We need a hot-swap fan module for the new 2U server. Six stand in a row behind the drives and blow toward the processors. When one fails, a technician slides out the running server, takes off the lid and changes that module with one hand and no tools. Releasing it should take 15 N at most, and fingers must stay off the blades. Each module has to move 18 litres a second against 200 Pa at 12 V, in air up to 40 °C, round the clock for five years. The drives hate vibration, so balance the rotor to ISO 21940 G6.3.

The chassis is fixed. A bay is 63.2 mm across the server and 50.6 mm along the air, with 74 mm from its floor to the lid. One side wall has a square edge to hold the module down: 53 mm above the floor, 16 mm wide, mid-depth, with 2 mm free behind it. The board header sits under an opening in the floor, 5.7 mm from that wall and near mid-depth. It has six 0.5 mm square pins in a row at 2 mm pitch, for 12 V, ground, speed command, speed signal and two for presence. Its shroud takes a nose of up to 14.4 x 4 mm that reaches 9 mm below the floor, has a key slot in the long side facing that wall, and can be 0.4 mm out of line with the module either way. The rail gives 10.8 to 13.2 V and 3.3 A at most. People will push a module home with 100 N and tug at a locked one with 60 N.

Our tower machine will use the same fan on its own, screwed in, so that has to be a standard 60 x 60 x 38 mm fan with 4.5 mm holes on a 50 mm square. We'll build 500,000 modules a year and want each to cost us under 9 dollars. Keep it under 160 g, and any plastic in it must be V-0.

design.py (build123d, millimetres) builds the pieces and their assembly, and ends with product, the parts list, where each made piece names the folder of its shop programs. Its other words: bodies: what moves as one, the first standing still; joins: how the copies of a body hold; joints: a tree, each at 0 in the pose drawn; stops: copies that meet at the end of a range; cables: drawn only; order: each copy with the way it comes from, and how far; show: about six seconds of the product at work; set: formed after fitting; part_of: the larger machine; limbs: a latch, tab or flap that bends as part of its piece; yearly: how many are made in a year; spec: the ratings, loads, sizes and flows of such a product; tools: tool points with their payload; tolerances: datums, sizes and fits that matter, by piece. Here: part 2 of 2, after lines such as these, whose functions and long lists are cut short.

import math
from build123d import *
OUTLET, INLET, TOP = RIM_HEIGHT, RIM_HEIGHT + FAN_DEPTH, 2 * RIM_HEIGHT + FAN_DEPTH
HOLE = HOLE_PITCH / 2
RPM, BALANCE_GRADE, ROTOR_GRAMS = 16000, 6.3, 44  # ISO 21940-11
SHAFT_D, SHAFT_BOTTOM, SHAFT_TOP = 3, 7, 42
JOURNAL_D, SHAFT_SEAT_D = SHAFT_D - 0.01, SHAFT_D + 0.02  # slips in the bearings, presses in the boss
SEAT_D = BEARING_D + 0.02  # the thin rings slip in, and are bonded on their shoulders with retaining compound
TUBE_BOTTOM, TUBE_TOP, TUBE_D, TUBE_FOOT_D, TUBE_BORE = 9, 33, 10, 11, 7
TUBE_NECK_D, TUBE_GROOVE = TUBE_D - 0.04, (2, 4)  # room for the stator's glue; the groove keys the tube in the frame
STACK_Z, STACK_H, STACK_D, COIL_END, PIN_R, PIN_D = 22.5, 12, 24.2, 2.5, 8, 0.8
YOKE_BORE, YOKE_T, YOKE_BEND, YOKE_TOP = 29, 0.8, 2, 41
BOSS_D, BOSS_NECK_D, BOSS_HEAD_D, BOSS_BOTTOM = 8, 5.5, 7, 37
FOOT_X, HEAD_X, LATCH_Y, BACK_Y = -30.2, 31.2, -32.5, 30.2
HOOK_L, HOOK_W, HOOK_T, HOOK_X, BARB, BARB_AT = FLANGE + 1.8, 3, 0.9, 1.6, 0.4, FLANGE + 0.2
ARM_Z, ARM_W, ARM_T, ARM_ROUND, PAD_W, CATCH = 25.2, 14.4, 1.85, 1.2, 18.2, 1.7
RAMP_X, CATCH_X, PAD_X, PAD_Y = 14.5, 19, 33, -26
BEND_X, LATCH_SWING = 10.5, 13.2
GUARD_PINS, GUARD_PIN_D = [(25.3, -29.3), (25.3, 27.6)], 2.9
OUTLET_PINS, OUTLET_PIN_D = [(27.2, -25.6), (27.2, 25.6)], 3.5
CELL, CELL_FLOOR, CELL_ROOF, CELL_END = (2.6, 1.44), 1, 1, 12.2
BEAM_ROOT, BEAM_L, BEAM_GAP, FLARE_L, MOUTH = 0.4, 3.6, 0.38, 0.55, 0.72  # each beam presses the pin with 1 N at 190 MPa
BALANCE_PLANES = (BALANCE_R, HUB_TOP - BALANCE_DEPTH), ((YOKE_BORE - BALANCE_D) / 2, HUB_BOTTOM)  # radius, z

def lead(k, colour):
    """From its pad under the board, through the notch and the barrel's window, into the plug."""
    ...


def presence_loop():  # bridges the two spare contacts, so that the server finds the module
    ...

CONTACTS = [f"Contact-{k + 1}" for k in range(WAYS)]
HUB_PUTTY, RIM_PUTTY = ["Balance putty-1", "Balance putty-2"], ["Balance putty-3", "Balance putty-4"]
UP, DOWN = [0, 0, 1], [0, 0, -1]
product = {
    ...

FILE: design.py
    "joins": [
        ["Fan frame-1", "Bearing tube-1", "overmould"], ["Bearing outer ring-1", "Bearing tube-1", "glue"], ["Bearing outer ring-2", "Bearing tube-1", "glue"],
        ["Wound stator-1", "Bearing tube-1", "glue"], ["Driver board-1", "Wound stator-1", "solder"],
        ["Impeller-1", "Rotor yoke-1", "overmould"], ["Ring magnet-1", "Rotor yoke-1", "glue"], ["Shaft boss-1", "Rotor yoke-1", "stake"],
        ["Shaft-1", "Shaft boss-1", "press"], ["Clip-1", "Shaft-1", "snap"],
        *[[name, "Impeller-1", "glue"] for name in HUB_PUTTY], *[[name, "Ring magnet-1", "glue"] for name in RIM_PUTTY],
        ["Guard shell-1", "Fan frame-1", "snap"], ["Outlet shell-1", "Fan frame-1", "snap"], ["Outlet shell-1", "Guard shell-1", "snap"],
        ["Top cover-1", "Guard shell-1", "snap"], ["Top cover-1", "Outlet shell-1", "snap"], ["Plug housing-1", "Guard shell-1", "snap"],
        *[[name, "Plug housing-1", "snap"] for name in CONTACTS],
        *[[name, "Fan frame-1", "glue"] for name in ("Hub label-1", "Side label-1", "Side label-2")]],
    "joints": [{"name": "spin", "type": "hinge", "on": "frame", "moves": "rotor", "at": [0, 0, TUBE_TOP], "axis": UP}],
    "limbs": [{"name": "latch", "of": "Guard shell-1", "box": [[BEND_X, LATCH_Y - 3, ARM_Z - 10], [PAD_X + 1, PAD_Y + 1, ARM_Z + 10]],
               "at": [BEND_X, LATCH_Y + ARM_T / 2, ARM_Z], "axis": UP, "range": [0, LATCH_SWING]}],
    "stops": [{"joint": "latch", "at": LATCH_SWING, "between": ["latch", "Top cover-1"]}],
    "cables": [*[lead(k, colour) for k, colour in enumerate(("red", "black", "yellow", "blue"))], presence_loop()],
    "order": [
        {"put": ["Bearing tube-1"]},
        {"put": ["Fan frame-1"], "from": DOWN, "travel": 40},  # moulded round the tube
        {"group": "stator", "steps": [{"put": ["Driver board-1"]}, {"put": ["Wound stator-1"], "from": UP, "travel": 10}]},
        {"put": ["@stator"], "from": UP, "travel": 35},  # its leads, soldered on before, are fed through notch and window
        {"put": ["Bearing outer ring-1", "Bearing inner ring-1"], "from": DOWN, "travel": 12},
        {"put": ["Bearing outer ring-2", "Bearing inner ring-2"], "from": UP, "travel": 20},
        {"put": ["Preload spring-1"], "from": UP, "travel": 15},
        {"group": "rotor", "steps": [
            {"put": ["Rotor yoke-1"]}, {"put": ["Impeller-1"], "from": UP, "travel": 28},  # moulded over the yoke
            {"put": ["Shaft boss-1"], "from": DOWN, "travel": 28}, {"put": ["Shaft-1"], "from": DOWN, "travel": 28}, {"put": ["Ring magnet-1"], "from": DOWN, "travel": 35},
            # Every rotor is spun on a two-plane balancer, corrected with putty, cured, and spun again to prove its grade
            {"put": HUB_PUTTY, "from": UP, "travel": 5}, {"put": RIM_PUTTY, "from": DOWN, "travel": 15}]},
        {"put": ["@rotor"], "from": UP, "travel": 42},
        {"put": ["Clip-1"], "path": [[-4.3, 0, 0], [0, 0, -8]]},
        {"put": ["Hub label-1"], "from": DOWN, "travel": 5},
        {"put": ["Side label-1"], "from": [0, 1, 0], "travel": 5},
        {"put": ["Side label-2"], "from": [-1, 0, 0], "travel": 5},
        {"put": ["Guard shell-1"], "path": [[0, 0, HOOK_L + 0.1], [0, -6, 0], [0, 0, 30]]},
        {"group": "plug", "steps": [{"put": ["Plug housing-1"]}, {"put": CONTACTS, "from": [1, 0, 0], "travel": 16}]},  # the contacts are crimped on the fan's leads by then
        {"put": ["@plug"], "path": [[0, 8, 0], [-15, 0, 0]]},
        {"put": ["Outlet shell-1"], "from": DOWN, "travel": 20},
        {"put": ["Top cover-1"], "from": [1, 0, 0], "travel": 16}],
    "show": [{"move": {"spin": 1440}, "seconds": 4, "steady": True}, {"move": {"latch": LATCH_SWING}, "seconds": 1}, {"move": {"latch": 0}, "seconds": 1}],
    "tolerances": {
        "Bearing tube": {"general": "ISO 2768-fH", "datums": [[TUBE_NECK_D / 2, 0, STACK_Z - TUBE_BOTTOM + 2]], "features": [
            *[{"at": [SEAT_D / 2, 0, z], "size": [-0.012, 0.003], "position": 0.02, "ra": 0.8} for z in (2, TUBE_TOP - TUBE_BOTTOM - 2)],
            {"at": [TUBE_NECK_D / 2, 0, STACK_Z - TUBE_BOTTOM + 2], "size": "h8"}]},
        "Shaft": {"general": "ISO 2768-fH", "datums": [[JOURNAL_D / 2, 0, 10]], "features": [
            {"at": [JOURNAL_D / 2, 0, 10], "size": "h5", "ra": 0.2}, {"at": [SHAFT_SEAT_D / 2, 0, BOSS_BOTTOM - SHAFT_BOTTOM + 2], "size": "h5"}]},
        "Shaft boss": {"datums": [[BOSS_NECK_D / 2, 0, YOKE_TOP - YOKE_T / 2 - BOSS_BOTTOM]], "features": [
            {"at": [SHAFT_D / 2, 0, 2], "size": "H6", "position": 0.04, "ra": 0.8}]},  # boss and yoke run true enough for the putty to balance the rest
        "Rotor yoke": {"datums": [[YOKE_BORE / 2, 0, STACK_Z]], "features": [
            {"at": [YOKE_BORE / 2, 0, STACK_Z], "size": [0, 0.09]}, {"at": [BOSS_NECK_D / 2, 0, YOKE_TOP - YOKE_T / 2], "size": [0, 0.05], "position": 0.07}]},
        "Contact": {"features": [{"at": [-BEAM_L, way * BEAM_GAP / 2, CELL[0] / 2], "place": 0.04} for way in (1, -1)]},
        "Fan frame": {"features": [{"at": [x, y, INLET - 2], "size": [0, 0.1], "position": 0.25} for x in (-HOLE, HOLE) for y in (-HOLE, HOLE)]},
        "Guard shell": {"features": [{"at": [x + GUARD_PIN_D / 2, y, TOP - 2], "size": [-0.1, 0], "position": 0.25} for x, y in GUARD_PINS]},
        "Outlet shell": {"features": [{"at": [x + OUTLET_PIN_D / 2, y, 2], "size": [-0.1, 0], "position": 0.25} for x, y in OUTLET_PINS]},
        "Top cover": {"features": [{"at": [x, y, z], "size": [0, 0.1], "position": 0.25} for z, pins in ((TOP - 0.5, GUARD_PINS), (0.5, OUTLET_PINS)) for x, y in pins]}},
    "spec": {
        "mates": [["Fan frame-1", "fan 60"]],  # bay, latch seat and header are the server maker's own
        "loads": [{"on": "Top cover-1", "newtons": 100, "way": [-1, 0, 0]}, {"on": "Top cover-1", "newtons": 60, "way": [1, 0, 0]},
                  {"on": "Plug housing-1", "newtons": 30, "way": [1, 0, 0]}, {"on": "Guard shell-1", "newtons": 30, "way": DOWN, "at": [0, 0, TOP]}],
        "swap": {"pull": [1, 0, 0], "grip": "Top cover-1", "release": "latch", "tools": False},
        "air": {"in": UP, "watts": 200, "rise": 15},
        "amps": {"Contact-1": 3.3, "Contact-2": 3.3},
        "balance": {"grade": BALANCE_GRADE, "planes": BALANCE_PLANES, "g_mm_each": round(ROTOR_GRAMS * BALANCE_GRADE / (RPM * math.pi / 30) / 2, 2)},
        "volts": 12, "watts": 24, "rpm": RPM, "grams": 139},
}
